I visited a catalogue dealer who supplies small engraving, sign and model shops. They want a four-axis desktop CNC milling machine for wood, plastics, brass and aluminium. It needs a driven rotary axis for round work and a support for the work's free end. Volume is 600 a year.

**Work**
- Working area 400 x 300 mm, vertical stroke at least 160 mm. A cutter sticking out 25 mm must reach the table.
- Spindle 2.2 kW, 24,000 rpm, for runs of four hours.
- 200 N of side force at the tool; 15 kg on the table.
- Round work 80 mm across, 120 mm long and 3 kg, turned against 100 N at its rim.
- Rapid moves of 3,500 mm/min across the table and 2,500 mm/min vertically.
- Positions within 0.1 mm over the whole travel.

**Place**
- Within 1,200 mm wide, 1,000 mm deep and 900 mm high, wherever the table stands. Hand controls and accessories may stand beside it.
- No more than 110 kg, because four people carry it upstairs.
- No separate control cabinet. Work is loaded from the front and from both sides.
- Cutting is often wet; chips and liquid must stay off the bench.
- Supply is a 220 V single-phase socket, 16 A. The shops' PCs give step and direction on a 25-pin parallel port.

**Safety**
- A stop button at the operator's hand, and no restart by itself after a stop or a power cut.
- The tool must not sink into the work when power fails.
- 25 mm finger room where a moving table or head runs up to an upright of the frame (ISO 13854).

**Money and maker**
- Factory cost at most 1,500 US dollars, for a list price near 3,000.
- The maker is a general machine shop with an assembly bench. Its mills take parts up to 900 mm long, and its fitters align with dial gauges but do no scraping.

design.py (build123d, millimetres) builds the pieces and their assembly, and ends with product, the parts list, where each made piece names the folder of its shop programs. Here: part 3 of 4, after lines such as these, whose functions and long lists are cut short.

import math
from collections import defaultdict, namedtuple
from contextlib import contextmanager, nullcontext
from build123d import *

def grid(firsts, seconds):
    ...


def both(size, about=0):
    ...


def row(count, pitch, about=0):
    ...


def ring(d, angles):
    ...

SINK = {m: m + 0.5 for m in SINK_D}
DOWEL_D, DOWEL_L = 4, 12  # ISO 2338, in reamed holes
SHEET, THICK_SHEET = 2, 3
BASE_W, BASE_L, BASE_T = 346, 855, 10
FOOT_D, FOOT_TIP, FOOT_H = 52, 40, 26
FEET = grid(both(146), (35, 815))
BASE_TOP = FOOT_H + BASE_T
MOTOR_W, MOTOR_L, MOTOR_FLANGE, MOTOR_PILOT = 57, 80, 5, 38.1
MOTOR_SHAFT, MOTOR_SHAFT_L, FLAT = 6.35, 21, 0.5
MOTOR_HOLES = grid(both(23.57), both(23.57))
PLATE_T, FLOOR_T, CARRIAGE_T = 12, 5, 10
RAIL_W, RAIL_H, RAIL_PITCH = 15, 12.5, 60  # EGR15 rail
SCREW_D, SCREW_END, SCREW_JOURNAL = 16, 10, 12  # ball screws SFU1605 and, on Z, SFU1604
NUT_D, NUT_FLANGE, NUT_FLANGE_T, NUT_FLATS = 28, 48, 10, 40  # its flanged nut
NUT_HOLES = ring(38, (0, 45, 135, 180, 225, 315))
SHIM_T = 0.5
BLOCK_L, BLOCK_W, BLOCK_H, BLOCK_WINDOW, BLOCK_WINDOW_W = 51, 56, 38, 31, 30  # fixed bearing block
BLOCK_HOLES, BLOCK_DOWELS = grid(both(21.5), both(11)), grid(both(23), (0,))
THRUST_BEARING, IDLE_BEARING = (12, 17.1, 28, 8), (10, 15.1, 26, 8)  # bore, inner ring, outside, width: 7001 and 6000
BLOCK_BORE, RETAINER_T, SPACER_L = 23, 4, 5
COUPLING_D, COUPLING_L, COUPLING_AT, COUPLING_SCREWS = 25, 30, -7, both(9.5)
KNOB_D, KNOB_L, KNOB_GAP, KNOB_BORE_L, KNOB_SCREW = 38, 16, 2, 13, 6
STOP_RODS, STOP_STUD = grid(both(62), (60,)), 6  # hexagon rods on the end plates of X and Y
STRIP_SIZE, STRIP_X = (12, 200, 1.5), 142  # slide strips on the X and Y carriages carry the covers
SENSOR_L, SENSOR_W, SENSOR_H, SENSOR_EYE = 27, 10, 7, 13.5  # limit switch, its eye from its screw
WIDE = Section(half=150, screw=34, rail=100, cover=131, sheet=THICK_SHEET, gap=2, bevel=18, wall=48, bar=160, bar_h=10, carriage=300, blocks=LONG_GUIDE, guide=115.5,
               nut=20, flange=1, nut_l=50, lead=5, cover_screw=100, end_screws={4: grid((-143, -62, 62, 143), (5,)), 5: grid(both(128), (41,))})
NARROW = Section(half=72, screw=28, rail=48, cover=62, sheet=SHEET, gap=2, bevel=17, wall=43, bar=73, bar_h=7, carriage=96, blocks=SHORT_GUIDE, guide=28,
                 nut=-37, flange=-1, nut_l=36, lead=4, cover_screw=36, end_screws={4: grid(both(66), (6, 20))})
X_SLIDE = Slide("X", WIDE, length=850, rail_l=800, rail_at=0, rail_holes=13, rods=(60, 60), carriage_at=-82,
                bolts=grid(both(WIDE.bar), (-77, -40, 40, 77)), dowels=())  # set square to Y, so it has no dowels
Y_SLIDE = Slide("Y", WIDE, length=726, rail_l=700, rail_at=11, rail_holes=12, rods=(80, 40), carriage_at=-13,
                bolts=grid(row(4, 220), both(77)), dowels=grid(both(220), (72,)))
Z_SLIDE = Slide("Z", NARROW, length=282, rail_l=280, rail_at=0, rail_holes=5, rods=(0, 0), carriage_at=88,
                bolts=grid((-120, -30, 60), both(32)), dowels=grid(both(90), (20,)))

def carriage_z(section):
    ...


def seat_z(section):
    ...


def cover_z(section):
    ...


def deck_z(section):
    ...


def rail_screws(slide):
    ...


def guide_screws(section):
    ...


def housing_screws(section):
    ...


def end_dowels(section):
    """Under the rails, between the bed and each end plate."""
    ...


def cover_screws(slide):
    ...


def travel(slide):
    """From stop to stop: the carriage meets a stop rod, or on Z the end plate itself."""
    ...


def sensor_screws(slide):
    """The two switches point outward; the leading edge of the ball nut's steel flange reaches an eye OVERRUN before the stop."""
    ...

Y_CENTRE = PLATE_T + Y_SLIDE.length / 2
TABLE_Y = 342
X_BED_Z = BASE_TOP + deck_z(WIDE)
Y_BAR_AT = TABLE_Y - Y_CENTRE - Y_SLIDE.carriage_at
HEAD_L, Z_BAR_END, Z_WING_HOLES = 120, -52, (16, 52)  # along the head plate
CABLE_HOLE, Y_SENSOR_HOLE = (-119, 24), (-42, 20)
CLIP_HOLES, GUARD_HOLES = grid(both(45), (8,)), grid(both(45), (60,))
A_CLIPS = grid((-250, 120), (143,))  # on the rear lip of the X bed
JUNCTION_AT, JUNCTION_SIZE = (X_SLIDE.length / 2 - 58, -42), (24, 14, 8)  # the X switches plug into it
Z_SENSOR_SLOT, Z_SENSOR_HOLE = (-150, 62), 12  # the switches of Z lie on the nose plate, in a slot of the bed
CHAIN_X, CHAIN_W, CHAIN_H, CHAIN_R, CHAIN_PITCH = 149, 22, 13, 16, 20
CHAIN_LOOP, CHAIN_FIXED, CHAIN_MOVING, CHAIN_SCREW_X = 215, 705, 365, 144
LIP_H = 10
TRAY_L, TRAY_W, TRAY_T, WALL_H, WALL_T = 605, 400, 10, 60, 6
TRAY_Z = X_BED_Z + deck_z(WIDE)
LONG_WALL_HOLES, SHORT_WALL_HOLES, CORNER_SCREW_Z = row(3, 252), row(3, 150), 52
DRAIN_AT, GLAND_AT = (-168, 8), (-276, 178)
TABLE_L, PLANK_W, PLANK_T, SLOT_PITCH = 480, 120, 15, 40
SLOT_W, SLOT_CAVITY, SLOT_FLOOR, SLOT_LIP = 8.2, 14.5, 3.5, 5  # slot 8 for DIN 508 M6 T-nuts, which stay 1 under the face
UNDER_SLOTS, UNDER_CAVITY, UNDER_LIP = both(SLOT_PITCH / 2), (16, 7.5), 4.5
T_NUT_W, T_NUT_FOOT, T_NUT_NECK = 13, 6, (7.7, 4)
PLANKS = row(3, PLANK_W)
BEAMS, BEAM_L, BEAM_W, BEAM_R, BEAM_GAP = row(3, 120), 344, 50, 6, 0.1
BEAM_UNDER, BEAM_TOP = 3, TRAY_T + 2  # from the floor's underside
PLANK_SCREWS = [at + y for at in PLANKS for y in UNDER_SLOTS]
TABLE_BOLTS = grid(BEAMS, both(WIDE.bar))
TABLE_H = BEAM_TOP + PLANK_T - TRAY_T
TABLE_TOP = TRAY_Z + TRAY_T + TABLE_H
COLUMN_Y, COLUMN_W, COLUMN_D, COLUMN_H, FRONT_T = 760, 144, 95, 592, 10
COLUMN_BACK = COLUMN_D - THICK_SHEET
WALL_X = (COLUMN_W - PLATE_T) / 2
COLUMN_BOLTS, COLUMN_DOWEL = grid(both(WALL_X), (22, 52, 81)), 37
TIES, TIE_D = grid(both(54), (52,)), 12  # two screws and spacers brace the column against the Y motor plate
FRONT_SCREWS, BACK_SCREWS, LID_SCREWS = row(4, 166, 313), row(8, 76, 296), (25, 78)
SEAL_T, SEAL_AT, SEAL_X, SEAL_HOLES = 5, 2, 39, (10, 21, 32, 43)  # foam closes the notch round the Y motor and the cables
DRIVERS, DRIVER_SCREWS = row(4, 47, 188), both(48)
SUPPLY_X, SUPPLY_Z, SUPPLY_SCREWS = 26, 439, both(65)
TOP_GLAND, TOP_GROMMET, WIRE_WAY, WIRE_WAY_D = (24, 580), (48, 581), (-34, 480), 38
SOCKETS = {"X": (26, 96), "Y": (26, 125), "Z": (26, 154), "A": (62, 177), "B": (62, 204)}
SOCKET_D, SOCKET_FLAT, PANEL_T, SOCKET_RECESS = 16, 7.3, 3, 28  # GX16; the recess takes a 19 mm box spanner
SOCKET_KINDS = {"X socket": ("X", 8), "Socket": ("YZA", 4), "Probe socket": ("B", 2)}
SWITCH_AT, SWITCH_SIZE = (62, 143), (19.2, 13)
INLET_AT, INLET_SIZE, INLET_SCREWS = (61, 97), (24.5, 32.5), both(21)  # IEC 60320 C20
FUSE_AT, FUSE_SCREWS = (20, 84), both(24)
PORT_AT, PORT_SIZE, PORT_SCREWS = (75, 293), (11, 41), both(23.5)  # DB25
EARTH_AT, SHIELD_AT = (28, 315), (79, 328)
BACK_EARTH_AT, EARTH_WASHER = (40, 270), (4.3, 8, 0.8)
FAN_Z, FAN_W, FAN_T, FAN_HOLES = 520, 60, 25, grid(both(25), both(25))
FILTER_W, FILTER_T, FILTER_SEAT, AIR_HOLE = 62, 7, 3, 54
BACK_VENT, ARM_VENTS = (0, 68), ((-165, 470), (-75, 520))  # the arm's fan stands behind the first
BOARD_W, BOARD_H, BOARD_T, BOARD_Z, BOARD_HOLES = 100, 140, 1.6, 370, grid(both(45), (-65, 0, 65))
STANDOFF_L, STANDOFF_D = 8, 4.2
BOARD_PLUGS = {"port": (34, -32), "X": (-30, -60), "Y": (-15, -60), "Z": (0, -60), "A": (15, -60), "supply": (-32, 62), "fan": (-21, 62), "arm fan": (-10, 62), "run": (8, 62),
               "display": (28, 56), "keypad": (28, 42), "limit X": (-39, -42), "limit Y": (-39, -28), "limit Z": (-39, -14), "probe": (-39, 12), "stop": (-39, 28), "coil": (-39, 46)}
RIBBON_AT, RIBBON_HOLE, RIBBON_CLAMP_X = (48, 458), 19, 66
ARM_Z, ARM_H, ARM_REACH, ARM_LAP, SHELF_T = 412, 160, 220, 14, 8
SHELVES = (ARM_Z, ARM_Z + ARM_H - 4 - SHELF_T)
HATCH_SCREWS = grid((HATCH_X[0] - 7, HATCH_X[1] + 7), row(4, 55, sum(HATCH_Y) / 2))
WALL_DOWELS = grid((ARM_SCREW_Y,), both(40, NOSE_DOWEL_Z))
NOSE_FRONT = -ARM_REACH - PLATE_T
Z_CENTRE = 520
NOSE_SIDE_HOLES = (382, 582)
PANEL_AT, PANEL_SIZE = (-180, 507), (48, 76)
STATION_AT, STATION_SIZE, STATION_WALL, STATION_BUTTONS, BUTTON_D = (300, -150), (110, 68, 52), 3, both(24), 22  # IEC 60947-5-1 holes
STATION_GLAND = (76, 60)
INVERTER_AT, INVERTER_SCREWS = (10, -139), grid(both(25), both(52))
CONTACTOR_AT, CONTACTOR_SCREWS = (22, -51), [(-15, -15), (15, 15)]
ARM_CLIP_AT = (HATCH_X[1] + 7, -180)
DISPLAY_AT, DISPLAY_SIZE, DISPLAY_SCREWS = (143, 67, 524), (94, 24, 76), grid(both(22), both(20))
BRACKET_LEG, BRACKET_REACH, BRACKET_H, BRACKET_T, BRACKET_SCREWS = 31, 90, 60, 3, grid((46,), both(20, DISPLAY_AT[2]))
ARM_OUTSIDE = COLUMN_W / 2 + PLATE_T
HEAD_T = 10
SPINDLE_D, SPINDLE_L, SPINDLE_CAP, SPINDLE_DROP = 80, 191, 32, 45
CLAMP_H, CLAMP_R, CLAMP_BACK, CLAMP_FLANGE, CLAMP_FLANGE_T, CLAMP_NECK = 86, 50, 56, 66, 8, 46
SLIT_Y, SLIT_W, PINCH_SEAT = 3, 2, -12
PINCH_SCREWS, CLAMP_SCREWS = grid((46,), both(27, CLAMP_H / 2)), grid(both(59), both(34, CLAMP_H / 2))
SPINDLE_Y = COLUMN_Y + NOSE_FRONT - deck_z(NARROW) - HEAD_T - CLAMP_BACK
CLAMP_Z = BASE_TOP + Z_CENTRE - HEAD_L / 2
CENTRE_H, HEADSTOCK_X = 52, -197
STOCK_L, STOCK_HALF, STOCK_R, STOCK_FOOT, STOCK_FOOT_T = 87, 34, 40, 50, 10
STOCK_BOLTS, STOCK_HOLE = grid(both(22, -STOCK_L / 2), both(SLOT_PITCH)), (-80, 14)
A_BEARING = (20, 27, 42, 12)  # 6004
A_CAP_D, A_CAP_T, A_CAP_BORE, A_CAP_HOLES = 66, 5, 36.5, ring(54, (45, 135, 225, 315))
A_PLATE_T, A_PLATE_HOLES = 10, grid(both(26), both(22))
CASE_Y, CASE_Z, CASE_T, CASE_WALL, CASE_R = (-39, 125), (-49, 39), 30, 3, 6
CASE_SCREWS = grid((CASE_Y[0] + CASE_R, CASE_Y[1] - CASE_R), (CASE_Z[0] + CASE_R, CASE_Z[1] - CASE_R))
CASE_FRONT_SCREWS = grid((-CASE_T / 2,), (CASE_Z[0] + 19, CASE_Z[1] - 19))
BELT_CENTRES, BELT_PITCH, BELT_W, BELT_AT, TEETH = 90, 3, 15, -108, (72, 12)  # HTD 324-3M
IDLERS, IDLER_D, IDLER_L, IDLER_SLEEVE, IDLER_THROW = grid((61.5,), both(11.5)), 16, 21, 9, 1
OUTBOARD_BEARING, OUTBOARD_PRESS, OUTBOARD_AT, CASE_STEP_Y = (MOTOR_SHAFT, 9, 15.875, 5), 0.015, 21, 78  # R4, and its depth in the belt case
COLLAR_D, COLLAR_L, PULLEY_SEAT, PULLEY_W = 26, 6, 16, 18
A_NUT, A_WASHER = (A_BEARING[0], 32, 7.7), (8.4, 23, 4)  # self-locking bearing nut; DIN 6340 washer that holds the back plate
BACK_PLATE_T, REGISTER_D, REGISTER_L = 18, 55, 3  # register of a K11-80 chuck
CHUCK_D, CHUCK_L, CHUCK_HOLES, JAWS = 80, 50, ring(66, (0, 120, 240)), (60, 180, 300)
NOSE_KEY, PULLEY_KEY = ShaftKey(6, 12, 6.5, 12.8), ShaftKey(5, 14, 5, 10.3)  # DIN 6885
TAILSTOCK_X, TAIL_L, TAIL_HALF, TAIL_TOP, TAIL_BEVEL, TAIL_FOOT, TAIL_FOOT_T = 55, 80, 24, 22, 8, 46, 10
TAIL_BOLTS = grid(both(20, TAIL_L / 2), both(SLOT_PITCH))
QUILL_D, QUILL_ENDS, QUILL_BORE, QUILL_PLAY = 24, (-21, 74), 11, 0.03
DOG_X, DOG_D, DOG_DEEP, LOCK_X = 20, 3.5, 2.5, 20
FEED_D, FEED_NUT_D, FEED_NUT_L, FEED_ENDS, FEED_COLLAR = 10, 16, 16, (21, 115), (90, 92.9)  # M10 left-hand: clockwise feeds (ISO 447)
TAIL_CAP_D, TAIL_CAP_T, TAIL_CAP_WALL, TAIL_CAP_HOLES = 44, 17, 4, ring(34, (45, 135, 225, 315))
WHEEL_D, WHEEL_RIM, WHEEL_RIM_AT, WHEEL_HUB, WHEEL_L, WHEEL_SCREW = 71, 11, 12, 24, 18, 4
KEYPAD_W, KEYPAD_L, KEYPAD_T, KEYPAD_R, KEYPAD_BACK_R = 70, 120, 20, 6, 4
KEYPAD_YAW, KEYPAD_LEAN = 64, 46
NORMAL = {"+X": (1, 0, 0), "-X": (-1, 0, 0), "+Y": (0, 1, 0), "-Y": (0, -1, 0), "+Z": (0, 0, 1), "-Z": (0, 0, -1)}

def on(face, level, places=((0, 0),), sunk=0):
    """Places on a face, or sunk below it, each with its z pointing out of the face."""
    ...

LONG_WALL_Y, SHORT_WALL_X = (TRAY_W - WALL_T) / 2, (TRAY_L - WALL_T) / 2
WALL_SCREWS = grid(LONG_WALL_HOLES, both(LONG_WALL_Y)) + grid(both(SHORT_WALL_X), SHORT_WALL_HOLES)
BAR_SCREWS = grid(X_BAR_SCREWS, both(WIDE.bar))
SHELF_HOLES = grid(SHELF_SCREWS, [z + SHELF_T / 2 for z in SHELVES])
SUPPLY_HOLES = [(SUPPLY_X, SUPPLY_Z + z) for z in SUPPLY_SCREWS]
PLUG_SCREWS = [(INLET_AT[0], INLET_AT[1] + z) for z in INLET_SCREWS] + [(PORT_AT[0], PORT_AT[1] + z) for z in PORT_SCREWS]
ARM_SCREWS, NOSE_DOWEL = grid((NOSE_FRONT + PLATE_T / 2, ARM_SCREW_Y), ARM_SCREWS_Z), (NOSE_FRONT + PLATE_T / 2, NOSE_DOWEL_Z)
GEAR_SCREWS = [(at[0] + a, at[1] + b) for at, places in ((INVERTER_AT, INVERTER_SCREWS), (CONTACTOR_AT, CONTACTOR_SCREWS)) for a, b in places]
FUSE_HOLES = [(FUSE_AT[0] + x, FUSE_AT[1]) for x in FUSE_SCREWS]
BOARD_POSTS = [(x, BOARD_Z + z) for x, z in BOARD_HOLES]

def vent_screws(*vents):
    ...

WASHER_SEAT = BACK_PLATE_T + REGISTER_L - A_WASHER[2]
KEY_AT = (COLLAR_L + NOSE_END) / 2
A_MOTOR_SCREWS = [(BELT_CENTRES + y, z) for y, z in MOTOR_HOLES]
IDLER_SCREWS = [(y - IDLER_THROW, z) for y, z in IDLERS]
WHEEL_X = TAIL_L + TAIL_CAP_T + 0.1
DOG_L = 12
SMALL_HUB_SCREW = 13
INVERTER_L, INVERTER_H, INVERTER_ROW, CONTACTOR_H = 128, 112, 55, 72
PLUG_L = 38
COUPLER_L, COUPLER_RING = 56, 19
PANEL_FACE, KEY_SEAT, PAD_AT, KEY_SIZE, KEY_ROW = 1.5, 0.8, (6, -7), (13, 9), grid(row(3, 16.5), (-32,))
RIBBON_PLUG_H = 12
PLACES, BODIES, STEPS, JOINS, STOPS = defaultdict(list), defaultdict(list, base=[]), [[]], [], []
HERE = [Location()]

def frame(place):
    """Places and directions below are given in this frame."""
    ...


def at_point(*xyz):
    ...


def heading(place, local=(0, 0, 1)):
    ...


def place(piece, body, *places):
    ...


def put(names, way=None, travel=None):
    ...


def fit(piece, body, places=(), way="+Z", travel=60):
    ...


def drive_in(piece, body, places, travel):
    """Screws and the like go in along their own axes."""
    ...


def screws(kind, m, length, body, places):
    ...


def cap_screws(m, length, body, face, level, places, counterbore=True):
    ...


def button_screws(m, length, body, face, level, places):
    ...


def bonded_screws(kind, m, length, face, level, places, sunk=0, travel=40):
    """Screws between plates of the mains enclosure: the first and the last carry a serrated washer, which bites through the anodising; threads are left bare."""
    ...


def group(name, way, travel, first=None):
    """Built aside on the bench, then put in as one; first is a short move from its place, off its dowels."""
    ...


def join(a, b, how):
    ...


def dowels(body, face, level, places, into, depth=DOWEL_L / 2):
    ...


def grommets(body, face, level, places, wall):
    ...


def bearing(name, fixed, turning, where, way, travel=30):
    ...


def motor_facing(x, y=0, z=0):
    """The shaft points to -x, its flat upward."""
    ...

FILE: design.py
def fit_end_plate(piece, body, face, where, rod):
    """Its stop rods are screwed in beforehand. Gives the plate, and what the carriage meets."""
    if not rod:
        return [fit(piece, body, where, face)] * 2
    with group(f"{piece} with {rod} rods", face, rod + 60), frame(where):
        end = fit(piece, body)
        rods = drive_in(f"Stop rod {rod}", body, on("-X" if face == "+X" else "+X", 0, STOP_RODS), 30)
    return end, rods[0]


def earth_stud(length, face, outside, wall, at):
    """A screw of its own, with a toothed washer that bites through the anodising."""
    inward, inner = ("-" if face[0] == "+" else "+") + face[1], outside - wall
    button_screws(4, length, "base", face, outside, [at])
    drive_in("Earth washer", "base", on(inward, inner, [at]), 20)
    drive_in("Nut M4", "base", on(inward, inner - EARTH_WASHER[2], [at]), 20)


def fit_filters(face, level, vents, length):
    fit("Filter mat", "base", on(face, level, vents), face, 20)
    fit("Filter guard", "base", on(face, level, vents), face, 20)
    button_screws(4, length, "base", face, level + NORMAL[face]["XYZ".index(face[1])] * FILTER_SEAT, vent_screws(*vents))


MOTORS, SCREW_PAIRS, AXES = {}, {}, {}


def build_drive(slide, fixed, moving):
    """Ball screw, bearings, motor plate and motor, from the screw's axis at the plate's inner face. The idle bearing is pressed on first, with the bare screw on the anvil."""
    s, n, turning = slide.section, slide.name, slide.name + " screw"
    nut = slide.carriage_at + s.nut - slide.length / 2
    seat, (flange_side, other_side) = Pos(nut, 0, 0) * Rot(0, 0, 90 - 90 * s.flange), ("+X", "-X")[::s.flange]
    SCREW_PAIRS[n] = put(place(n + " ball screw", turning) + place(n + " ball nut", moving, seat))
    _, inner = bearing("Idle bearing", fixed, turning, on("-X", -slide.length)[0], "-X", 50)
    join(inner, SCREW_PAIRS[n][0], "press")
    fit("Nut housing", moving, seat, other_side, 40 + (slide.length + nut if s.flange > 0 else -nut))
    cap_screws(5, 20, moving, flange_side, nut + s.flange * NUT_FLANGE_T, NUT_HOLES, False)
    with group(n + " fixed bearing", "+X", 70):
        housing = fit("Bearing block", fixed)
        for k in (1, 0):
            bearing("Thrust bearing", fixed, turning, on("+X", k * THRUST_BEARING[3] - BLOCK_L)[0], "-X")
        fit("Bearing retainer", fixed, Pos(-BLOCK_L, 0, 0), "-X")
        button_screws(4, 12, fixed, "-X", -BLOCK_L - RETAINER_T, BLOCK_HOLES)
        dowels(fixed, "+X", 0, BLOCK_DOWELS, housing)
    pair = 2 * THRUST_BEARING[3] - BLOCK_L
    fit("Bearing spacer", turning, on("+X", pair), "+X")
    fit("Lock nut", turning, on("+X", pair + SPACER_L), "+X")
    motor_plate, stop = fit_end_plate(n + " motor plate", fixed, "+X", Pos(0, 0, -s.screw), slide.rods[1])
    cap_screws(4, 16, fixed, "+X", PLATE_T, BLOCK_HOLES)
    with group(n + " motor", "+X", 60):
        turn = Rot(0, 0, 90 if slide is Y_SLIDE else 0)  # the Y motor lies close over the base, so its lead leaves to the right
        kind = "Z stepper" if slide is Z_SLIDE else "Stepper"  # the Z motor has a brake
        MOTORS[n] = put(place(kind + " stator", fixed, motor_facing(PLATE_T) * turn) + place(kind + " rotor", turning, motor_facing(PLATE_T)))
        fit("Coupling", turning, Pos(COUPLING_AT, 0, 0), "-X", 30)
        screws("Set", 4, 8, turning, on("+Z", MOTOR_SHAFT / 2 - FLAT + 8, [(COUPLING_AT + COUPLING_SCREWS[1], 0)]))
    cap_screws(4, 16, fixed, "+X", PLATE_T + MOTOR_FLANGE, MOTOR_HOLES, False)
    screws("Set", 4, 8, turning, on("+Z", SCREW_END / 2 - FLAT + 8, [(COUPLING_AT + COUPLING_SCREWS[0], 0)]))
    return motor_plate, stop


def build_slide(slide, fixed, moving):
    """Bed, guides, screw drive, end plates, carriage and cover of one linear axis. Y is built on the bench and slid in, its motor into the column's foot."""
    s, n, end, turning, wide = slide.section, slide.name, slide.length / 2, slide.name + " screw", slide.section is WIDE
    AXES[n] = {"at": at_point(0, 0, s.screw), "axis": heading(HERE[-1], (1, 0, 0))}
    with group("Y slide", "+Z", 100, first=(-MOTOR_L - 20, 0, 0)) if slide is Y_SLIDE else nullcontext():
        bed = fit(n + " bed", fixed, travel=100)
        dowels(fixed, "+X", end, end_dowels(s), bed)
        dowels(fixed, "-X", -end, end_dowels(s), bed)
        if slide is not Y_SLIDE:
            cap_screws(6, 25 if wide else 16, fixed, "+Z", FLOOR_T, slide.bolts, False)
        fit(n + " rail", fixed, [Pos(slide.rail_at, y, seat_z(s)) for y in both(s.rail)])
        cap_screws(4, 16, fixed, "+Z", seat_z(s) + RAIL_H - 5.3, grid(rail_screws(slide), both(s.rail)), False)
        for x in (s.guide, -s.guide):
            fit(s.blocks.name, moving, [Pos(slide.carriage_at + x, y, seat_z(s)) for y in both(s.rail)], "-X", end + slide.carriage_at + x + s.blocks.length)
        floor = FLOOR_T if wide else 0
        fit("Limit switch", fixed, [Pos(x, y, floor) * Rot(0, 0, angle) for (x, y), angle in zip(sensor_screws(slide), (0, 180))])
        cap_screws(3, 8, fixed, "+Z", floor + SENSOR_H - 3, sensor_screws(slide), False)
        if slide is X_SLIDE:
            fit("Switch junction", fixed, on("+Z", FLOOR_T, [JUNCTION_AT]))
            cap_screws(3, 12, fixed, "+Z", FLOOR_T + JUNCTION_SIZE[2], [JUNCTION_AT], False)
            fit("Cable clip", fixed, on("+Z", LIP_H, A_CLIPS))
            button_screws(4, 10, fixed, "+Z", LIP_H + 2, A_CLIPS)
        with group(n + " drive", "+Z", 100, first=(DOWEL_L / 2 + 1, 0, 0)), frame(Pos(end, 0, s.screw)):
            motor_plate, motor_stop = build_drive(slide, fixed, moving)
        for m, places in s.end_screws.items():
            cap_screws(m, 20, fixed, "+X", end + PLATE_T, places)
        idle_plate, idle_stop = fit_end_plate("Idle plate" if wide else "Z idle plate", fixed, "-X", Pos(-end, 0, 0), slide.rods[0])
        for m, places in s.end_screws.items():
            cap_screws(m, 20, fixed, "-X", -end - PLATE_T, places)
        knob = -end - PLATE_T - KNOB_GAP
        fit("Knob", turning, motor_facing(knob, 0, s.screw), "-X", 30)
        screws("Set", 4, 12, turning, on("+Z", s.screw + SCREW_END / 2 - FLAT + 12, [(knob - KNOB_SCREW, 0)]))
        if wide:
            grommets(fixed, "+X", end + PLATE_T, [CABLE_HOLE] + [Y_SENSOR_HOLE] * (slide is Y_SLIDE), motor_plate)
            grommets(fixed, "-X", -end - PLATE_T, [CABLE_HOLE], idle_plate)
    if slide is Y_SLIDE:
        join(drive_in("Dowel", fixed, on("+Z", FLOOR_T, slide.dowels, DOWEL_L), 90), "Base plate-1", "press")
        drive_in("Cap screw M6x12", fixed, on("+Z", FLOOR_T, slide.bolts), 90)
        with frame(HERE[-1].inverse()):
            rise = CHAIN_R + CHAIN_H / 2
            chain = place("Drag chain", fixed, Pos(CHAIN_X, CHAIN_LOOP, BASE_TOP + LIP_H + rise))
            put(chain + place("Chain end", moving, Pos(CHAIN_X, CHAIN_MOVING, BASE_TOP + LIP_H + 2 * rise)), "+Z", 60)
            button_screws(3, 10, fixed, "+Z", BASE_TOP + LIP_H + 2, [(CHAIN_SCREW_X, CHAIN_FIXED)])
    top = carriage_z(s) + CARRIAGE_T
    with frame(Pos(slide.carriage_at, 0, 0)):
        fit("Nut shim", moving, Pos(s.nut, 0, carriage_z(s) - SHIM_T) * Rot(0, 0, 90 - 90 * s.flange))
        carriage = fit(n + " carriage", moving, Pos(0, 0, carriage_z(s)))
        cap_screws(4, 10, moving, "+Z", top, guide_screws(s))
        cap_screws(5, 12, moving, "+Z", top, housing_screws(s))
        if wide:
            join(fit("Slide strip", moving, on("+Z", top, grid(both(STRIP_X), (0,)))), carriage, "glue")
    STOPS.extend({"joint": n, "at": at, "between": [carriage, stop]} for at, stop in zip(travel(slide), (idle_stop, motor_stop)))
    fit(n + " cover", fixed, Pos(0, 0, cover_z(s)))
    button_screws(4, 10 if wide else 8, fixed, "+Z", cover_z(s) + s.sheet, cover_screws(slide))
    if slide is not X_SLIDE:
        fit(n + " bar", moving, [Pos((slide.carriage_at + Y_BAR_AT) * wide, y, top) for y in both(s.bar)])


Y_FRAME = Pos(0, Y_CENTRE, BASE_TOP) * Rot(0, 0, 90)
X_FRAME = Pos(0, TABLE_Y, X_BED_Z)
COLUMN_FRAME = Pos(0, COLUMN_Y, BASE_TOP)
Z_FRAME = Plane((0, COLUMN_Y + NOSE_FRONT, BASE_TOP + Z_CENTRE), (0, 0, 1), (0, -1, 0)).location
TRAY_FRAME = Pos(X_SLIDE.carriage_at, TABLE_Y, TRAY_Z)
A_AXIS_Z = TABLE_TOP + CENTRE_H
SPINDLE_Z = CLAMP_Z - SPINDLE_DROP
COUPLER_AT = (HEADSTOCK_X - STOCK_L - A_PLATE_T / 2, 396, A_AXIS_Z + CASE_Z[1] + COUPLER_RING / 2)

def build_cross_table():
    with frame(Y_FRAME):
        build_slide(Y_SLIDE, "base", "saddle")
    cap_screws(3, 10, "saddle", "+Z", BASE_TOP + carriage_z(WIDE) + CARRIAGE_T, [(CHAIN_SCREW_X, CHAIN_MOVING)])
    with frame(X_FRAME):
        build_slide(X_SLIDE, "saddle", "table")
        outside = X_SLIDE.length / 2 + PLATE_T
        fit("Cable clip", "saddle", on("+X", outside, CLIP_HOLES), "+X")
        button_screws(4, 10, "saddle", "+X", outside + 2, CLIP_HOLES)
        button_screws(4, 8, "saddle", "+X", outside, GUARD_HOLES)


def build_table():
    with group("tray", "+Z", 100):
        floor = fit("Tray floor", "table")
        walls = [fit("Short wall", "table", Pos(SHORT_WALL_X, 0, TRAY_T)), fit("Drain wall", "table", Pos(-SHORT_WALL_X, 0, TRAY_T))]
        walls += fit("Long wall", "table", [Pos(0, y, TRAY_T) for y in both(LONG_WALL_Y)])
        join(walls, floor, "glue")
        for wall in walls[:2]:
            join(walls[2:], wall, "glue")
        button_screws(3, 20, "table", "-Z", 0, WALL_SCREWS)
        for face, level in (("-Y", -TRAY_W / 2), ("+Y", TRAY_W / 2)):
            button_screws(3, 16, "table", face, level, grid(both(SHORT_WALL_X), (TRAY_T + CORNER_SCREW_Z,)))
        screws("Set", 8, 6, "table", on("-X", -TRAY_L / 2, [(DRAIN_AT[0], TRAY_T + DRAIN_AT[1])]))
        drive_in("Cable gland", "table", on("+Z", TRAY_T, [GLAND_AT]), 70)
        fit("X bar", "table", [Pos(0, y, -WIDE.bar_h) for y in both(WIDE.bar)], "-Z")
        cap_screws(5, 12, "table", "-Z", -WIDE.bar_h, BAR_SCREWS)
        with group("planks", "+Z", 90):
            fit("Middle plank", "table", Pos(0, 0, BEAM_TOP))
            fit("Table plank", "table", [Pos(0, PLANKS[0], BEAM_TOP) * Rot(0, 0, 180), Pos(0, PLANKS[2], BEAM_TOP)])
            for x in BEAMS:
                fit("T-nut", "table", on("-Z", BEAM_TOP + UNDER_LIP, grid((x,), PLANK_SCREWS)), "+X", TABLE_L / 2 + T_NUT_W - x)
            beams = fit("Table beam", "table", [Pos(x, 0, 0) for x in BEAMS], "-Z")
            cap_screws(6, 16, "table", "-Z", -BEAM_UNDER, grid(BEAMS, PLANK_SCREWS))
        join(beams, floor, "glue")
    drive_in("Cap screw M6x25", "table", on("+Z", BEAM_TOP, TABLE_BOLTS, SINK[6]), 100)


def t_nuts(bolts, at, side):
    """Slid in from the table's end, the far pair first."""
    end = X_SLIDE.carriage_at + side * (TABLE_L / 2 + 10)
    for x in sorted({x for x, _ in bolts}, reverse=side < 0):
        names = place("T-nut", "table", *on("+Z", -CENTRE_H - SLOT_LIP, grid((x,), both(SLOT_PITCH))))
        STEPS[-1].append({"put": names, "path": [[end - at - x, 0, 0], [0, 0, 80]]})


IDLER_BODIES = ("lower idler", "upper idler")


def build_headstock():
    t_nuts(STOCK_BOLTS, HEADSTOCK_X, -1)
    back, case = -STOCK_L, -STOCK_L - A_PLATE_T
    with group("headstock", "+Z", 120):
        fit("Headstock", "table")
        fit("Headstock cap", "table", way="+X")
        cap_screws(3, 8, "table", "+X", A_CAP_T, A_CAP_HOLES)
        bearing("Rotary bearing", "table", "chuck", on("+X", -A_BEARING[3])[0], "-X", 100)
        fit("Bearing sleeve", "table", Pos(back + A_BEARING[3], 0, 0), "-X", 100)
        bearing("Rotary bearing", "table", "chuck", on("+X", back)[0], "-X")
        with group("chuck shaft", "+X", 140):
            fit("Rotary shaft", "chuck")
            fit("Nose key", "chuck", on("+Y", NOSE_KEY.floor, [(KEY_AT, 0)]), "+Y", 20)
            fit("Back plate", "chuck", Pos(COLLAR_L, 0, 0), "+X", 30)
            fit("Nose washer", "chuck", on("+X", COLLAR_L + WASHER_SEAT), "+X", 30)
            cap_screws(8, 16, "chuck", "+X", COLLAR_L + WASHER_SEAT + A_WASHER[2], [(0, 0)], False)
            fit("Chuck", "chuck", Pos(COLLAR_L + BACK_PLATE_T, 0, 0), "+X", 30)
            cap_screws(6, 20, "chuck", "-X", COLLAR_L, CHUCK_HOLES)
        fit("Slotted nut", "chuck", on("-X", back), "-X")
        fit("Rotary plate", "table", Pos(back, 0, 0), "-X")
        cap_screws(5, 16, "table", "-X", case, A_PLATE_HOLES)
        fit("Pulley key", "chuck", on("+Y", PULLEY_KEY.floor, [(BELT_AT, 0)]), "+Y", 30)
        with group("A motor", "+X", 60):
            where = motor_facing(back, BELT_CENTRES)
            MOTORS["A"] = put(place("A stepper stator", "table", where * Rot(0, 0, 180)) + place("A stepper rotor", "A rotor", where))
            fit("Small pulley", "A rotor", Pos(BELT_AT, BELT_CENTRES, 0), "-X", 50)
            screws("Set", 4, 5, "A rotor", on("+Z", MOTOR_SHAFT / 2 - FLAT + 5, [(BELT_AT + SMALL_HUB_SCREW, BELT_CENTRES)]))
            screws("Set", 4, 5, "A rotor", on("+Y", BELT_CENTRES + MOTOR_SHAFT / 2 + 5, [(BELT_AT + SMALL_HUB_SCREW, 0)]))
        drive_in("Cap screw M4x12", "table", on("+X", back + MOTOR_FLANGE, A_MOTOR_SCREWS), 90)
        fit("Large pulley", "chuck", Pos(BELT_AT, 0, 0) * Rot(-90, 0, 0), "-X", 30)
        screws("Set", 5, 20, "chuck", on("+Y", PULLEY_KEY.floor + PULLEY_KEY.width + 20, [(BELT_AT, 0)]))
        for where, body in zip(on("-X", case, IDLERS), IDLER_BODIES):
            put(place("Idler sleeve", "table", where) + place("Idler roller", body, where), "-X", 40)
        STEPS[-1].append({"put": place("Timing belt", "table", Pos(BELT_AT, 0, 0)), "in_place": "wound"})
        cap_screws(5, 30, "table", "-X", case - IDLER_L, IDLER_SCREWS, False)
        with group("belt case", "-X", 60), frame(Pos(case, 0, 0)):
            shell = fit("Belt case", "table")
            outer, _ = bearing("Motor bearing", "table", "A rotor", on("-X", -OUTBOARD_AT, [(BELT_CENTRES, 0)])[0], "+X", 40)
            join(outer, shell, "press")
            button_screws(3, 6, "table", "-Y", CASE_Y[0], CASE_FRONT_SCREWS)
        cap_screws(4, 35, "table", "-X", case - CASE_T, CASE_SCREWS)
    cap_screws(6, 20, "table", "+Z", STOCK_FOOT_T - CENTRE_H, STOCK_BOLTS, False)


def build_tailstock():
    t_nuts(TAIL_BOLTS, TAILSTOCK_X, 1)
    with group("tailstock", "+Z", 100):
        fit("Tailstock", "table")
        with group("quill", "+X", 130):
            quill = fit("Quill", "quill")
            join(fit("Centre", "quill", Pos(QUILL_ENDS[0], 0, 0), "-X", 30), quill, "press")
            join(fit("Feed nut", "quill", Pos(QUILL_ENDS[1] - FEED_NUT_L, 0, 0), "+X", 30), quill, "press")
            fit("Feed screw", "tail wheel", way="+X", travel=80)
        fit("Tail cap", "table", Pos(TAIL_L, 0, 0), "+X", 40)
        cap_screws(3, 20, "table", "+X", TAIL_L + TAIL_CAP_T, TAIL_CAP_HOLES)
        fit("Handwheel", "tail wheel", Pos(WHEEL_X, 0, 0), "+X", 30)
        screws("Set", 4, 5, "tail wheel", on("+Z", FEED_D / 2 - FLAT + 5, [(WHEEL_X + WHEEL_SCREW, 0)]))
        drive_in("Dog screw", "table", on("-Y", DOG_DEEP - QUILL_D / 2 - 0.3 - DOG_L, [(DOG_X, 0)]), 30)
    drive_in("Cap screw M6x20", "table", on("+Z", TAIL_FOOT_T - CENTRE_H, TAIL_BOLTS), 100)
    drive_in("Thumb screw", "quill lock", on("+Y", (QUILL_D - QUILL_PLAY) / 2 + 16, [(LOCK_X, 0)]), 40)


def build_column():
    """Column and arm lie on the bench, with nothing in front of their screws."""
    right = COLUMN_W / 2
    front = fit("Column front", "base")
    fit("Stepper driver", "base", on("+Y", FRONT_T, grid((0,), DRIVERS)), "+Y")
    cap_screws(4, 12, "base", "+Y", FRONT_T + 3, grid(DRIVER_SCREWS, DRIVERS), False)
    fit("Fuse holder", "base", on("+Y", FRONT_T, [FUSE_AT]), "+Y")
    cap_screws(3, 8, "base", "+Y", FRONT_T + 3, FUSE_HOLES, False)
    grommets("base", "-Y", 0, [TOP_GROMMET], front)
    join(drive_in("Wire way bush", "base", on("+Y", FRONT_T, [WIRE_WAY]), 30), front, "press")
    drive_in("Spindle cable gland", "base", on("-Y", 0, [TOP_GLAND]), 30)
    with group("socket wall", "+X", 60):
        wall = fit("Column right", "base", Pos(WALL_X, 0, 0))
        for kind, (names, _) in SOCKET_KINDS.items():
            drive_in(kind, "base", on("+X", right, [SOCKETS[n] for n in names]), 30)
        drive_in("Socket nut", "base", on("-X", right - PANEL_T, SOCKETS.values()), 30)
        join(drive_in("Rocker switch", "base", on("+X", right, [SWITCH_AT]), 40), wall, "press")  # it snaps in by sprung clips of its own
        drive_in("Mains inlet", "base", on("+X", right, [INLET_AT]), 40)
        button_screws(3, 10, "base", "+X", right + 3, PLUG_SCREWS[:2])
        drive_in("Parallel port", "base", on("+X", right, [PORT_AT]), 40)
        button_screws(3, 6, "base", "+X", right + 1, PLUG_SCREWS[2:])
        button_screws(3, 10, "base", "+X", right, [SHIELD_AT])
        earth_stud(20, "+X", right, PLATE_T, EARTH_AT)
    walls = (fit("Column left", "base", Pos(-WALL_X, 0, 0), "-X"), wall)
    drive_in("Cable gland", "base", on("-X", -right, [STATION_GLAND]), 30)
    bonded_screws("Cap", 5, 12, "-Y", 0, grid(both(WALL_X), FRONT_SCREWS), SINK[5])
    fit("Arm bottom", "base", Pos(0, 0, SHELVES[0]), "-Y")
    fit("Arm top", "base", Pos(0, 0, SHELVES[1]), "-Y")
    bonded_screws("Cap", 4, 16, "+Y", FRONT_T, SHELF_HOLES, SINK[4], 110)
    fit("Power supply", "base", on("+Y", FRONT_T, [(SUPPLY_X, SUPPLY_Z)])[0] * Rot(0, 0, 180), "+Y", 100)
    cap_screws(4, 10, "base", "-Y", 0, SUPPLY_HOLES)
    nose = fit("Nose plate", "base", Pos(0, NOSE_FRONT, 0), "-Y")
    bonded_screws("Cap", 4, 16, "-Y", NOSE_FRONT, SHELF_HOLES, SINK[4])
    button_screws(4, 8, "base", "+X", right, [(NOSE_FRONT + PLATE_T / 2, NOSE_SIDE_HOLES[0])])
    for face, level, wall in zip(("-X", "+X"), both(right), walls):
        dowels("base", face, level, [NOSE_DOWEL], nose)
        dowels("base", face, level, WALL_DOWELS, wall)
    with group("left arm plate", "-X", 80):
        fit("Arm left", "base", Pos(-right, 0, 0))
        fit("Fan", "base", on("+X", -right, ARM_VENTS[:1]), "+X", 30)
        button_screws(4, 30, "base", "+X", FAN_T - right, vent_screws(ARM_VENTS[0]))
        fit_filters("-X", -ARM_OUTSIDE, ARM_VENTS, 8)
    bonded_screws("Cap", 6, 16, "-X", -ARM_OUTSIDE, ARM_SCREWS, SINK[6])
    side = fit("Arm right", "base", Pos(right, 0, 0), "+X")
    bonded_screws("Cap", 6, 16, "+X", ARM_OUTSIDE, ARM_SCREWS, SINK[6])
    with frame(on("+X", ARM_OUTSIDE, [PANEL_AT])[0]):
        panel = place("Inverter panel", "base") + place("Inverter keys", "base") + place("Run key", "base", Pos(*KEY_ROW[0])) + place("Stop key", "base", Pos(*KEY_ROW[2]))
        join(put(panel, "+Z", 40)[0], side, "press")  # it snaps in by sprung clips of its own
    fit("Inverter", "base", Pos(*INVERTER_AT, ARM_Z + SHELF_T), travel=ARM_H + 20)
    fit("Contactor", "base", Pos(*CONTACTOR_AT, ARM_Z + SHELF_T), travel=ARM_H + 20)
    button_screws(4, 16, "base", "-Z", ARM_Z, GEAR_SCREWS)
    lid = SHELVES[1] + SHELF_T + THICK_SHEET
    fit("Arm lid", "base", Pos(0, 0, lid - THICK_SHEET))
    bonded_screws("Button", 4, 10, "+Z", lid, HATCH_SCREWS)
    fit("Cable clip", "base", Pos(*ARM_CLIP_AT, lid) * Rot(0, 0, 90))
    button_screws(4, 12, "base", "+Z", lid + 2, [ARM_CLIP_AT])


def fit_base():
    """The bare plate is bolted to the lying column; then the frame is stood on its feet."""
    with group("base", "-Z", 40):
        base = fit("Base plate", "base", Pos(0, 0, FOOT_H))
        dowels("base", "+Z", BASE_TOP, grid(both(WALL_X), (COLUMN_Y + COLUMN_DOWEL,)), base)
        fit("Foot", "base", on("+Z", 0, FEET), "-Z", 20)
    with frame(COLUMN_FRAME):
        bonded_screws("Cap", 6, 20, "-Z", -BASE_T, COLUMN_BOLTS)


def close_column():
    right = COLUMN_W / 2
    fit("Column spacer", "base", on("-Y", 0, TIES))
    drive_in("Cap screw M6x30", "base", on("+Y", FRONT_T, TIES), 120)
    join(fit("Foot seal", "base", Pos(0, SEAL_AT, 0), "+Y", 110), "Column front-1", "glue")
    with group("back cover", "+Y", 60):
        cover = fit("Column back", "base", Pos(0, COLUMN_BACK, 0))
        join(fit("Standoff", "base", on("-Y", COLUMN_D, BOARD_POSTS), "+Y", 20), cover, "press")
        fit("Interface board", "base", on("-Y", COLUMN_D - STANDOFF_L, [(0, BOARD_Z)]), "-Y", 30)
        button_screws(3, 6, "base", "-Y", COLUMN_D - STANDOFF_L - BOARD_T, BOARD_POSTS)
        fit("Fan", "base", on("-Y", COLUMN_BACK, [(0, FAN_Z)]), "-Y", 30)
        cap_screws(4, 35, "base", "+Y", COLUMN_D, vent_screws((0, FAN_Z)), False)
        drive_in("Lock nut M4", "base", on("-Y", COLUMN_BACK - FAN_T, vent_screws((0, FAN_Z))), 20)
        fit_filters("+Y", COLUMN_D, [BACK_VENT], 12)
        drive_in("Lock nut M4", "base", on("-Y", COLUMN_BACK, vent_screws(BACK_VENT)), 20)
        earth_stud(10, "+Y", COLUMN_D, THICK_SHEET, BACK_EARTH_AT)
        join(drive_in("Ribbon grommet", "base", on("+Y", COLUMN_D, [RIBBON_AT]), 30), cover, "press")
        join(drive_in("Ribbon clamp", "base", on("+Y", COLUMN_D, [(RIBBON_CLAMP_X, RIBBON_AT[1])]), 30), cover, "glue")
    button_screws(4, 10, "base", "+Y", COLUMN_D, grid(both(WALL_X), BACK_SCREWS))
    fit("Column lid", "base", Pos(0, 0, COLUMN_H))
    bonded_screws("Button", 4, 8, "+Z", COLUMN_H + SHEET, grid(both(WALL_X), LID_SCREWS))
    x, y, z = DISPLAY_AT
    fit("Display bracket", "base", Pos(ARM_OUTSIDE, y + BRACKET_T, z), "+X")
    button_screws(4, 10, "base", "+X", ARM_OUTSIDE + BRACKET_T, BRACKET_SCREWS)
    with frame(Pos(x, y, z)):
        put(place("Display case", "base") + place("Display screen", "base") + place("Display plug", "base", Pos(-6, -8, DISPLAY_SIZE[2] / 2)), "-Y", 60)
        button_screws(3, 10, "base", "+Y", BRACKET_T, DISPLAY_SCREWS)
    for kind, names in (("X plug", "X"), ("Plug", "YZ")):
        drive_in(kind, "base", on("+X", right + 1.5, [SOCKETS[n] for n in names]), 30)


def build_head():
    with frame(Z_FRAME):
        grommets("base", "+Z", 0, [(Z_SENSOR_HOLE, 0)], "Nose plate-1")
        dowels("base", "+Z", 0, Z_SLIDE.dowels, "Nose plate-1", DOWEL_L - FLOOR_T)
        build_slide(Z_SLIDE, "base", "head")
        fit("Head plate", "head", Pos(0, 0, deck_z(NARROW)))
        cap_screws(5, 20, "head", "+Z", deck_z(NARROW) + HEAD_T, grid(Z_WING_HOLES, both(NARROW.bar)))
        cap_screws(5, 10, "head", "+Z", deck_z(NARROW) + HEAD_T, grid((Z_BAR_END,), both(NARROW.bar)))
    with frame(Pos(0, SPINDLE_Y, CLAMP_Z)):
        clamp = fit("Spindle clamp", "head", way="-Y")
        cap_screws(6, 16, "head", "-Y", CLAMP_BACK - CLAMP_FLANGE_T, CLAMP_SCREWS, False)
        with frame(Pos(0, 0, -SPINDLE_DROP)):
            MOTORS["spindle"] = put(place("Spindle stator", "head") + place("Spindle rotor", "spindle"), "+Z", 200)
            fit("Collet", "spindle", way="-Z", travel=30)
            fit("Collet nut", "spindle", way="-Z", travel=30)
            fit("Spindle plug", "head", Pos(0, 0, SPINDLE_L + 4))
        cap_screws(5, 30, "head", "-Y", PINCH_SEAT, PINCH_SCREWS, False)
        join(MOTORS["spindle"][0], clamp, "clamp")


def keypad_place():
    """Its rounded back edges stand on the tray's floor and lean on the rear wall and on the table's end."""
    yaw, lean, r = math.radians(KEYPAD_YAW), math.radians(KEYPAD_LEAN), KEYPAD_BACK_R
    wide, tall = Vector(math.cos(yaw), math.sin(yaw), 0), Vector(-math.sin(yaw) * math.sin(lean), math.cos(yaw) * math.sin(lean), math.cos(lean))
    left, right = (tall * (height - r) / tall.Z + wide * side * (KEYPAD_W / 2 - r) for height, side in ((TABLE_H, -1), (WALL_H, 1)))
    x = TABLE_L / 2 - left.X + r * math.hypot(1, tall.X / tall.Z)
    y = TRAY_W / 2 - WALL_T - right.Y - r * math.hypot(1, tall.Y / tall.Z)
    return TRAY_FRAME * Plane((x, y, TRAY_T + r), wide, wide.cross(tall)).location * Pos(0, -r, -r)


def lay_loose_things():
    with frame(keypad_place()):
        keypad = place("Keypad case", "table") + place("Keypad foil", "table") + place("Keypad keys", "table")
        keypad += place("Keypad plug", "table", on("+Y", KEYPAD_L, [(0, KEYPAD_T / 2)])[0])
    put(keypad, "+Z", 100)
    for support in ("Tray floor-1", "Table plank-2", "Long wall-2"):
        join(keypad[0], support, "rests")
    join(fit("A motor coupler", "table", Pos(*COUPLER_AT)), "Rotary plate-1", "rests")
    with frame(Pos(*STATION_AT, 0)):
        stop, start = on("+Z", STATION_SIZE[2], grid(STATION_BUTTONS, (0,)))
        put(place("Station box", "base") + place("Stop button", "base", stop) + place("Start button", "base", start), "+Z", 100)


with frame(COLUMN_FRAME):
    build_column()
fit_base()
build_cross_table()
with frame(TRAY_FRAME):
    build_table()
with frame(Pos(HEADSTOCK_X, TABLE_Y, A_AXIS_Z)):
    build_headstock()
with frame(Pos(TAILSTOCK_X, TABLE_Y, A_AXIS_Z)):
    build_tailstock()
with frame(COLUMN_FRAME):
    close_column()
build_head()
lay_loose_things()


# ================================================================ Cables
def leg(body, points, where=Location()):
    return [(body, (where * Pos(*xyz)).position) for xyz in points]


def inside(*points):
    return leg("base", points, COLUMN_FRAME)


def cable(d, finish, *legs):
    way = [stop for part in legs for stop in part]
    through = []
    for k, (body, at) in enumerate(way):
        before, after = at - way[max(k - 1, 0)][1], way[min(k + 1, len(way) - 1)][1] - at
        along = sum((v.normalized() / v.length for v in (before, after) if v.length), Vector()).normalized()
        through.append([body, [round(v, 2) for v in at], [round(v, 3) for v in along]])
    return {"d": d, "finish": finish, "through": through}


def ribbon(*way):
    """Ten cores side by side; each stop gives the body, the middle and the direction across."""
    return [cable(1.2, "#c9c6d4 plastic", [(body, Vector(at) + Vector(side).normalized() * off) for body, at, side in way]) for off in row(10, 1.27)]


def plug_on_board(name, out=0):
    x, z = BOARD_PLUGS[name]
    return (x, COLUMN_D - STANDOFF_L - BOARD_T - out, BOARD_Z + z)


def board_end(name):
    return [plug_on_board(name, 14), plug_on_board(name, 1)]


def driver_end(name, x):
    """The last points of a wire into a driver's terminal row."""
    z = DRIVERS["XYZA".index(name)] + 7
    return [(x, FRONT_T + 58, z), (x, FRONT_T + 47, z)]


def socket_end(name):
    y, z = SOCKETS[name]
    return [(50, y + 4, z), (58, y, z)]


def motor_lead(name):
    """From a driver's terminals in a half loop, through the gap under that driver, to its socket."""
    (x, y, z), (socket_y, socket_z), r = driver_end(name, 33)[1], SOCKETS[name], 15.5
    gap = z - 2 * r
    loop = [(x, y + 7 + a, z - r + b) for a, b in ring(2 * r, (90, 45, 0, -45, -90))]
    return cable(5, BLACK, inside((x, y, z), *loop, (x, 52, gap), (x + 4, 40, gap), (x + 14, 31, gap + (socket_z - gap) / 6), (58, socket_y, socket_z)))


def plug_end(name):
    y, z = SOCKETS[name]
    return inside(*[(COLUMN_W / 2 + PLUG_L + out, y, z) for out in (8, -6)])


CHAIN_Z, CHAIN_LANES = BASE_TOP + LIP_H + CHAIN_H / 2, row(9, 1.85, CHAIN_X)
A_LANES, X_LANES = CHAIN_LANES[:4], CHAIN_LANES[4:]


def chain_mouth(lanes, body):
    """Where a bundle's spiral wrap ends, before the chain's moving or its fixed end."""
    y, z = (CHAIN_MOVING + 35, CHAIN_Z + 2 * CHAIN_R - 0.5) if body == "saddle" else (CHAIN_FIXED + 22, CHAIN_Z + 2)
    return leg(body, [(sum(lanes) / len(lanes), y, z)])


def through_chain(lanes):
    """The cores lie loose and side by side, so that the loop's radius is nine of their diameters"""
    low, high = CHAIN_Z, CHAIN_Z + 2 * CHAIN_R
    upper = [(CHAIN_MOVING + 15, high - 0.5), (CHAIN_LOOP + 20, high), (CHAIN_LOOP, high)]
    lower = [(CHAIN_LOOP - CHAIN_R, low + CHAIN_R), (CHAIN_LOOP, low), (CHAIN_LOOP + 20, low), (CHAIN_FIXED - 20, low + 0.5), (CHAIN_FIXED + 8, low + 1)]
    return [cable(1.8, BLACK, chain_mouth(lanes, "saddle"), leg("saddle", [(x, *at) for at in upper]), leg("base", [(x, *at) for at in lower]), chain_mouth(lanes, "base")) for x in lanes]


def through_seal(k, dz=0):
    """Out of the column's foot, then to the right between the column and the Y motor plate."""
    z = SEAL_HOLES[k] + dz
    return [(SEAL_X - 3, 20, z), (SEAL_X, SEAL_AT + SEAL_T / 2, z), (SEAL_X + 8, -4, z), (SEAL_X + 23, -5, z)]


def sensor_leads(slide, where, body, way_out, onward=lambda k: []):
    """Along the bed's floor toward the motor plate; the lead of the nearer switch turns back first."""
    (far, _), (near, _) = sensor_screws(slide)
    starts = ([(near - 10, 0, 8.5), (near - 20, -2, 8), (near - 28, -12, 7), (near - 20, -22, 7), (near - 8, -23, 7), (near - 2, -23, 7)],
              [(far + 10, 0, 8.5), (far + 22, -3, 8), (far + 40, -23, 7), (far + 50, -26, 7), (far + 56, -26, 7)])
    return [cable(2.5, BLACK, leg(body, [*start, *[(slide.length / 2 - x, -23 - 3 * k, 7) for x in (126, 120)], *way_out(k)], where), onward(k)) for k, start in enumerate(starts)]


def z_sensor_lead(k):
    """Along the slot in the Z bed, through the nose plate and the arm to the board."""
    way, x = (-1, 1)[k], sensor_screws(Z_SLIDE)[k][0]
    down = [(Z_SENSOR_HOLE + way * off, 0, z) for off, z in ((11, 5.3), (3.5, 3.8), (1.5, -3), (1.5, -14))]
    return cable(2.5, BLACK, leg("base", [(x - way * 10, 0, 3.5), *down], Z_FRAME),
                 inside((-6, -208, 539 + 3 * k), (-34, -180, 546 + 3 * k), (-39, -90, 540 + 3 * k), (-39, -30, 498 + 3 * k), *wire_way(-11 + 3 * k, 3 + 4 * k)[::-1],
                        (-43 + 3 * k, 40, 470), (-46 + 3 * k, 56, 400), *board_end("limit Z")))


def through_back(layer):
    """A ribbon from inside the column, through its grommet and its clamp on the back cover."""
    x, y, z = RIBBON_AT[0] + 0.7 - 1.4 * layer, COLUMN_Y + COLUMN_D, BASE_TOP + RIBBON_AT[1]
    way = [(x, -7), (x, 2), (x + 3.5 + layer, 5.5 + 1.4 * layer), (RIBBON_CLAMP_X - 9 + layer / 2, 4 + 1.4 * layer), *[(RIBBON_CLAMP_X + dx, 1.3 + 1.4 * layer) for dx in both(5)]]
    return [("base", (a, y + b, z), (0, 0, -1)) for a, b in way]


BLACK, RED, GREY, BROWN, NEUTRAL, EARTH = "black rubber", "red plastic", "grey plastic", "brown plastic", "blue plastic", "green plastic"
X_END, Y_END = X_SLIDE.length / 2, Y_SLIDE.length / 2
WIRE_X, WIRE_Z = WIRE_WAY
KEYPAD_TOP = [(keypad_place() * Pos(0, KEYPAD_L + out, KEYPAD_T / 2)).position for out in (RIBBON_PLUG_H - 2, RIBBON_PLUG_H + 6)]
KEYPAD_ACROSS = heading(keypad_place(), (1, 0, 0))


def wire_way(dx, dz):
    return [(WIRE_X + dx, 16, WIRE_Z + dz), (WIRE_X + dx, -4, WIRE_Z + dz)]


def pole(k, side):
    """The last points of a wire into the contactor; side 1 is toward the column."""
    x, y = CONTACTOR_AT[0] + 9 * (k - 2), CONTACTOR_AT[1] + 15.5 * side
    return [(x, y, ARM_Z + SHELF_T + CONTACTOR_H + up) for up in (0, -17)]


def inverter_end(k):
    return [(INVERTER_AT[0] + 9 * (k - 3.5), INVERTER_AT[1] + INVERTER_ROW, ARM_Z + SHELF_T + INVERTER_H + up) for up in (-10, -24)]


# Rails and loads
#   220 V, 14.3 A at full load (inverter 12.5, supply 1.8, both with power-factor correction): inlet, 16 A fuse, contactor poles 1 and 2, inverter, in 2.5 mm2
#   The rocker switch carries only the supply; without its 24 V the contactor is open
#   Earth: inlet to the stud, and from there to the supply, the back cover and the inverter, whose cable takes it on to the spindle; serrated washers bond the other plates
#   24 V, 14.6 A: the supply; over contactor pole 3 to the four drivers (3 A a phase, 4.2 A peak) and the Z brake; over a 1 A fuse to the board, which feeds both fans, the limit switches and the coil
#   0 V: from the supply straight to driver A, in 2.5 mm2; two-core leads take both poles on from driver to driver
#   5 V, 0.4 A: the board's isolating converter; logic, the drivers' opto inputs, display and keypad. Only this side shares the port's ground
#   220 V three-phase, 8 A, 400 Hz: inverter to spindle by the shielded 4 x 1 mm2 cable
#   Spindle start: the board's opto output, latched by a rising edge of RUN while the program's watchdog pulses come and the contactor is in; losing either clears it
#   X motor and X limits: driver X and board input X, the eight pins of socket X, drag chain; the switches meet in a junction, and their lead has its own screen
#   Y motor: driver Y, socket Y.  Z motor: driver Z, socket Z, up the column.  A motor: driver A, drag chain, tray gland, coupler
#   The two limit switches of an axis are in series at its input; they tell the PC and stop the keypad's steps.  Socket B takes the touch plate; socket A is spare
#   Stop button: its first break contact drops the contactor, the second tells the PC. Only the start button pulls it in again, and its auxiliary contact holds it
#   Only Z has a brake; it takes its 24 V from driver X's terminals, so it shuts when the drivers lose power. No axis has an encoder
#   The spindle's water hoses, and the pump and tank beside the machine, are left out
CABLES = [
    # mains and earth
    cable(3.6, BROWN, inside((47, 57, 90.5), (41, 53, 88), (38, 40, 84), (38, 25, 84))),
    cable(3.6, BROWN, inside((2, 25, 84), (2, 50, 86), (10, 74, 112), (11, 77, 150), (12, 77, 200), (12, 75, 260), (6, 60, 320), (-8, 50, 400), (-22, 36, 464), *wire_way(10, -4), (-17, -20, 486), (-5, -32, 502), *pole(0, 1))),
    cable(3.6, NEUTRAL, inside((47, 57, 103.5), (36, 66, 104), (18, 75, 130), (16, 77, 165), (16, 77, 210), (16, 75, 260), (10, 60, 320), (-12, 50, 396), (-25, 36, 459), *wire_way(7, -9), (-20, -16, 478), (-8, -22, 498), (6, -30, 507), *pole(1, 1))),
    *[cable(3.6, colour, inside(*pole(k, -1)[::-1], (9 + 9 * k, -70, 522), (13 + 9 * k, -78, 531), *inverter_end(4 + k))) for k, colour in enumerate((BROWN, NEUTRAL))],
    cable(2.8, BROWN, inside((6, 25, 84), (7, 44, 84), (16, 68, 96), (36, 72, 124), (44, 68, 138), (52, 65.5, 139.5))),
    cable(2.8, NEUTRAL, inside((47, 57, 103.5), (42, 64, 108), (39, 68, 124), (45, 62, 137), (52, 58.5, 139.5))),
    cable(6, GREY, inside((52, 62, 146.5), (44, 70, 160), (46, 70, 200), (48, 66, 280), (46, 48, 322), (46, 25, 336))),
    cable(3.6, EARTH, inside((47, 65, 97), (40, 74, 102), (42, 82, 140), (52, 80, 230), (50, 44, 285), (50, 30, 305), (57, 28, 311))),
    cable(2.8, EARTH, inside((57, 28, 319), (48, 35, 319), (36, 40, 328), (34, 25, 336))),
    cable(2.8, EARTH, inside((57, 32, 313), (50, 48, 298), (43, 76, 282), (BACK_EARTH_AT[0], COLUMN_BACK - 1.5, BACK_EARTH_AT[1] + 4.5))),
    cable(3.6, EARTH, inside((57, 32, 317), (50, 52, 326), (20, 58, 352), (-6, 56, 408), (-19, 36, 470), *wire_way(11, 2), (-21, -30, 490), (-21.5, -60, 522), (-21.5, -76, 532), *inverter_end(0))),
    # stop circuit: board to the contactor's auxiliary contact and coil, and to the station
    cable(4, GREY, inside(*board_end("coil")[::-1], (-39, 58, 430), (-35, 38, 484), *wire_way(0, 10), (-24, -24, 504), (10, -38, 520), (32, -36, 508), *pole(3.5, 1))),

    cable(5, BLACK, inside(*board_end("stop")[::-1], (-46, 58, 385), (-54, 58, 340), (-54, 78, 280), (-53, 80, 160), (-40, 79, 92), (-42, 77, 68), *[(x, *STATION_GLAND) for x in (-58, -70, -96)]),
          leg("base", [(-122, 842, 82), (-128, 866, 40), (-112, 868, 8), (-92, 835, 2.5), (-70, 770, 2.5), (90, 130, 2.5), (102, 60, 2.5), (118, -40, 2.5), (165, -128, 4)]),
          leg("base", [(x - STATION_SIZE[0] / 2, 0, 12) for x in (-32, -16, 3)], Pos(*STATION_AT, 0))),
    # 24 V
    cable(5, RED, inside((10, 25, 336), (6, 46, 345), (-20, 46, 400), (-34, 36, 456), *wire_way(0, -10), (-28, -22, 478), (-12, -40, 504), (12, -38, 513), *pole(2, 1))),
    cable(5, RED, inside(*pole(2, -1)[::-1], (14, -60, 512), (-15, -48, 510), (-37, -24, 482), *wire_way(-8, -6)[::-1], (-46, 38, 455), (-48, 50, 320), (-40, 70, 285), *driver_end("A", -33))),
    cable(3.6, BLACK, inside((18, 25, 336), (18, 42, 336), (14, 60, 324), (-4, 81, 300), (-19, 81, 277), *driver_end("A", -23))),
    *[cable(4, RED, inside(*driver_end(a, -28)[::-1], (-30, 76, DRIVERS["XYZA".index(a)] - 16), *driver_end(b, -33))) for a, b in ("AZ", "ZY", "YX")],
    cable(3, RED, inside((2, 25, 336), (-8, 44, 345), (-24, 58, 410), *board_end("supply"))),
    *[cable(1.5, colour, leg("base", way, COLUMN_FRAME * Pos(x, 0, 0))) for colour, x in ((RED, -0.8), (BLACK, 0.8))
      for way in ([*board_end("fan")[::-1], (-18, 66, 460), (-14, 74, 480), (-14, 78, 490)],
                  [*board_end("arm fan")[::-1], (-20, 58, 450), (-44, 40, 476), *wire_way(-13, -1), (-50, -30, 480), (-55, -110, 488), (-55, -135, 488)])],
    # signals
    *[cable(3, GREY, inside(*board_end(n)[::-1], (BOARD_PLUGS[n][0], 72, 290), (x, 80, DRIVERS[k] + 24), *driver_end(n, x))) for k, (n, x) in enumerate(zip("XYZA", (-18, -10, -2, 6)))],
    cable(4, GREY, inside((58, *PORT_AT), (46, 72, 298), (36, 68, 322), *board_end("port"))),
    cable(3, GREY, inside(*board_end("run")[::-1], (-6, 56, 460), (-25, 34, 484), *wire_way(6, 8), (-22, -32, 502), (-10, -64, 534), (-4, -79, 534), *inverter_end(2))),
    cable(5, GREY, inside((20, -180, 532), (26, -180, 546), (50, -180, 542), (57, -180, 516), (68, -180, 507))),
    *[motor_lead(n) for n in "XYZ"],
    cable(2.5, GREY, inside(*socket_end("X")[::-1], (50, 42, 118), (47, 60, 235), (10, 66, 300), *board_end("limit X"))),
    cable(2.5, GREY, inside(*socket_end("B")[::-1], (44, 72, 235), (10, 70, 300), (-24, 62, 390), *board_end("probe"))),
    # spindle
    cable(8, BLACK, inside(*inverter_end(1)[::-1], (-18, -72, 542), (-32, -40, 520), *wire_way(0, 0)[::-1], (-30, 32, 502), (-20, 32, 545), (10, 36, 574), *[(TOP_GLAND[0], y, TOP_GLAND[1]) for y in (18, 8, -24)]),
          leg("base", [(28, 712, 630), (26, 680, 652), (0, 635, 648), (-50, 610, 650), (-88, 560, 690), (-88, 520, 732), (-62, 472, 764)]),
          leg("head", [(-30, 425, 763), (-9, 402, 740), (0, SPINDLE_Y, 710), (0, SPINDLE_Y, 696)])),
    # Z motor and limits
    cable(5, BLACK, leg("base", [(0, 531, 780), (2, 544, 771), (6, 553, 730), (22, 557, 690), (44, 554, 640), (50, 565, 614), (50, 575, 611.5), (50, 586, 611.5), (50, 610, 610.5),
                                (50, 650, 610), (50, 690, 610), (49, 720, 612), (48, 745, 616)]),
          inside((48, -2, 581), (48, 16, 581), (36, 58, 572), (-40, 58, 558), (-53, 42, 500), (-54, 62, 440), (-54, 66, 400), (-54, 70, 300), (-54, 70, 160))),
    cable(5, BLACK, inside((-54, 70, 160), (-54, 70, 130), (-52, 62, 95), (-42, 44, 74), (20, 44, 72),
                 (35, 38, 52), *through_seal(2)),
          leg("base", [(100, 757, 68), (150, 775, 70), (178, 804, 105), (160, 797, 160)]), plug_end("Z")),
    # Z brake: its lead joins the motor's at the plug, shares its wrap into the column, and leaves it there for driver X
    cable(1.8, BLACK, leg("base", [(0, 531, 825), (0, 538, 816), (0, 538, 792), (0, 531, 780)])),
    cable(1.8, BLACK, inside((-54, 70, 160), (-48, 70, 140), (-40, 69, 118), (-31, 69, 114), *driver_end("X", -28))),
    z_sensor_lead(0), z_sensor_lead(1),
    # Y motor and limits
    cable(5, BLACK, inside((31, 61, 34), (35, 61, 33.5), (47, 57, 27), (51, 42, 17), (41, 20, 10), *through_seal(0)[1:]), leg("base", [(105, 757, 44), (146, 772, 66), (172, 792, 105), (146, 788, 145)]), plug_end("Y")),
    *sensor_leads(Y_SLIDE, Y_FRAME, "base", lambda k: [(Y_END - 60, -34 - 3 * k, 9), (Y_END - 25, -41, 17 + 2.6 * k), (Y_END, -41, 19 + 2.6 * k), (Y_END + 15, -40.5, 19.5 + 2.6 * k)],
                  lambda k: inside(*through_seal(1, 2.6 * k - 1.3)[1::-1], (42 + 3 * k, 70, 44), (10 + 3 * k, 84, 78), (3 * k - 14, 87, 150), (3 * k - 42, 86, 250), (3 * k - 46, 68, 300), *board_end("limit Y"))),
    # X motor and limits: the bundle in black spiral wrap runs over the two clips and back under the bed
    *sensor_leads(X_SLIDE, X_FRAME, "saddle", lambda k: [(JUNCTION_AT[0] - back, JUNCTION_AT[1] + 3 - 6 * k, FLOOR_T + 4) for back in (24, 9)]),
    cable(1.8, BLACK, leg("saddle", [(X_END - 46, -42, 9), (X_END - 32, -50, 14), (X_END - 16, -84, 37), (X_END - 14, -108, 37), (X_END - 4, *CABLE_HOLE), (X_END + 15, *CABLE_HOLE)], X_FRAME)),
    cable(5, BLACK, leg("saddle", [(X_END + 15, *CABLE_HOLE), (X_END + 26, -108, 16), (X_END + 19, -75, 14), (X_END + 16.5, -50, 17), (X_END + 16.5, -41, 17), (X_END + 19, -30, 2), (X_END + 40, -8, -1),
                                   (X_END + 83, 0, 2)], X_FRAME)),
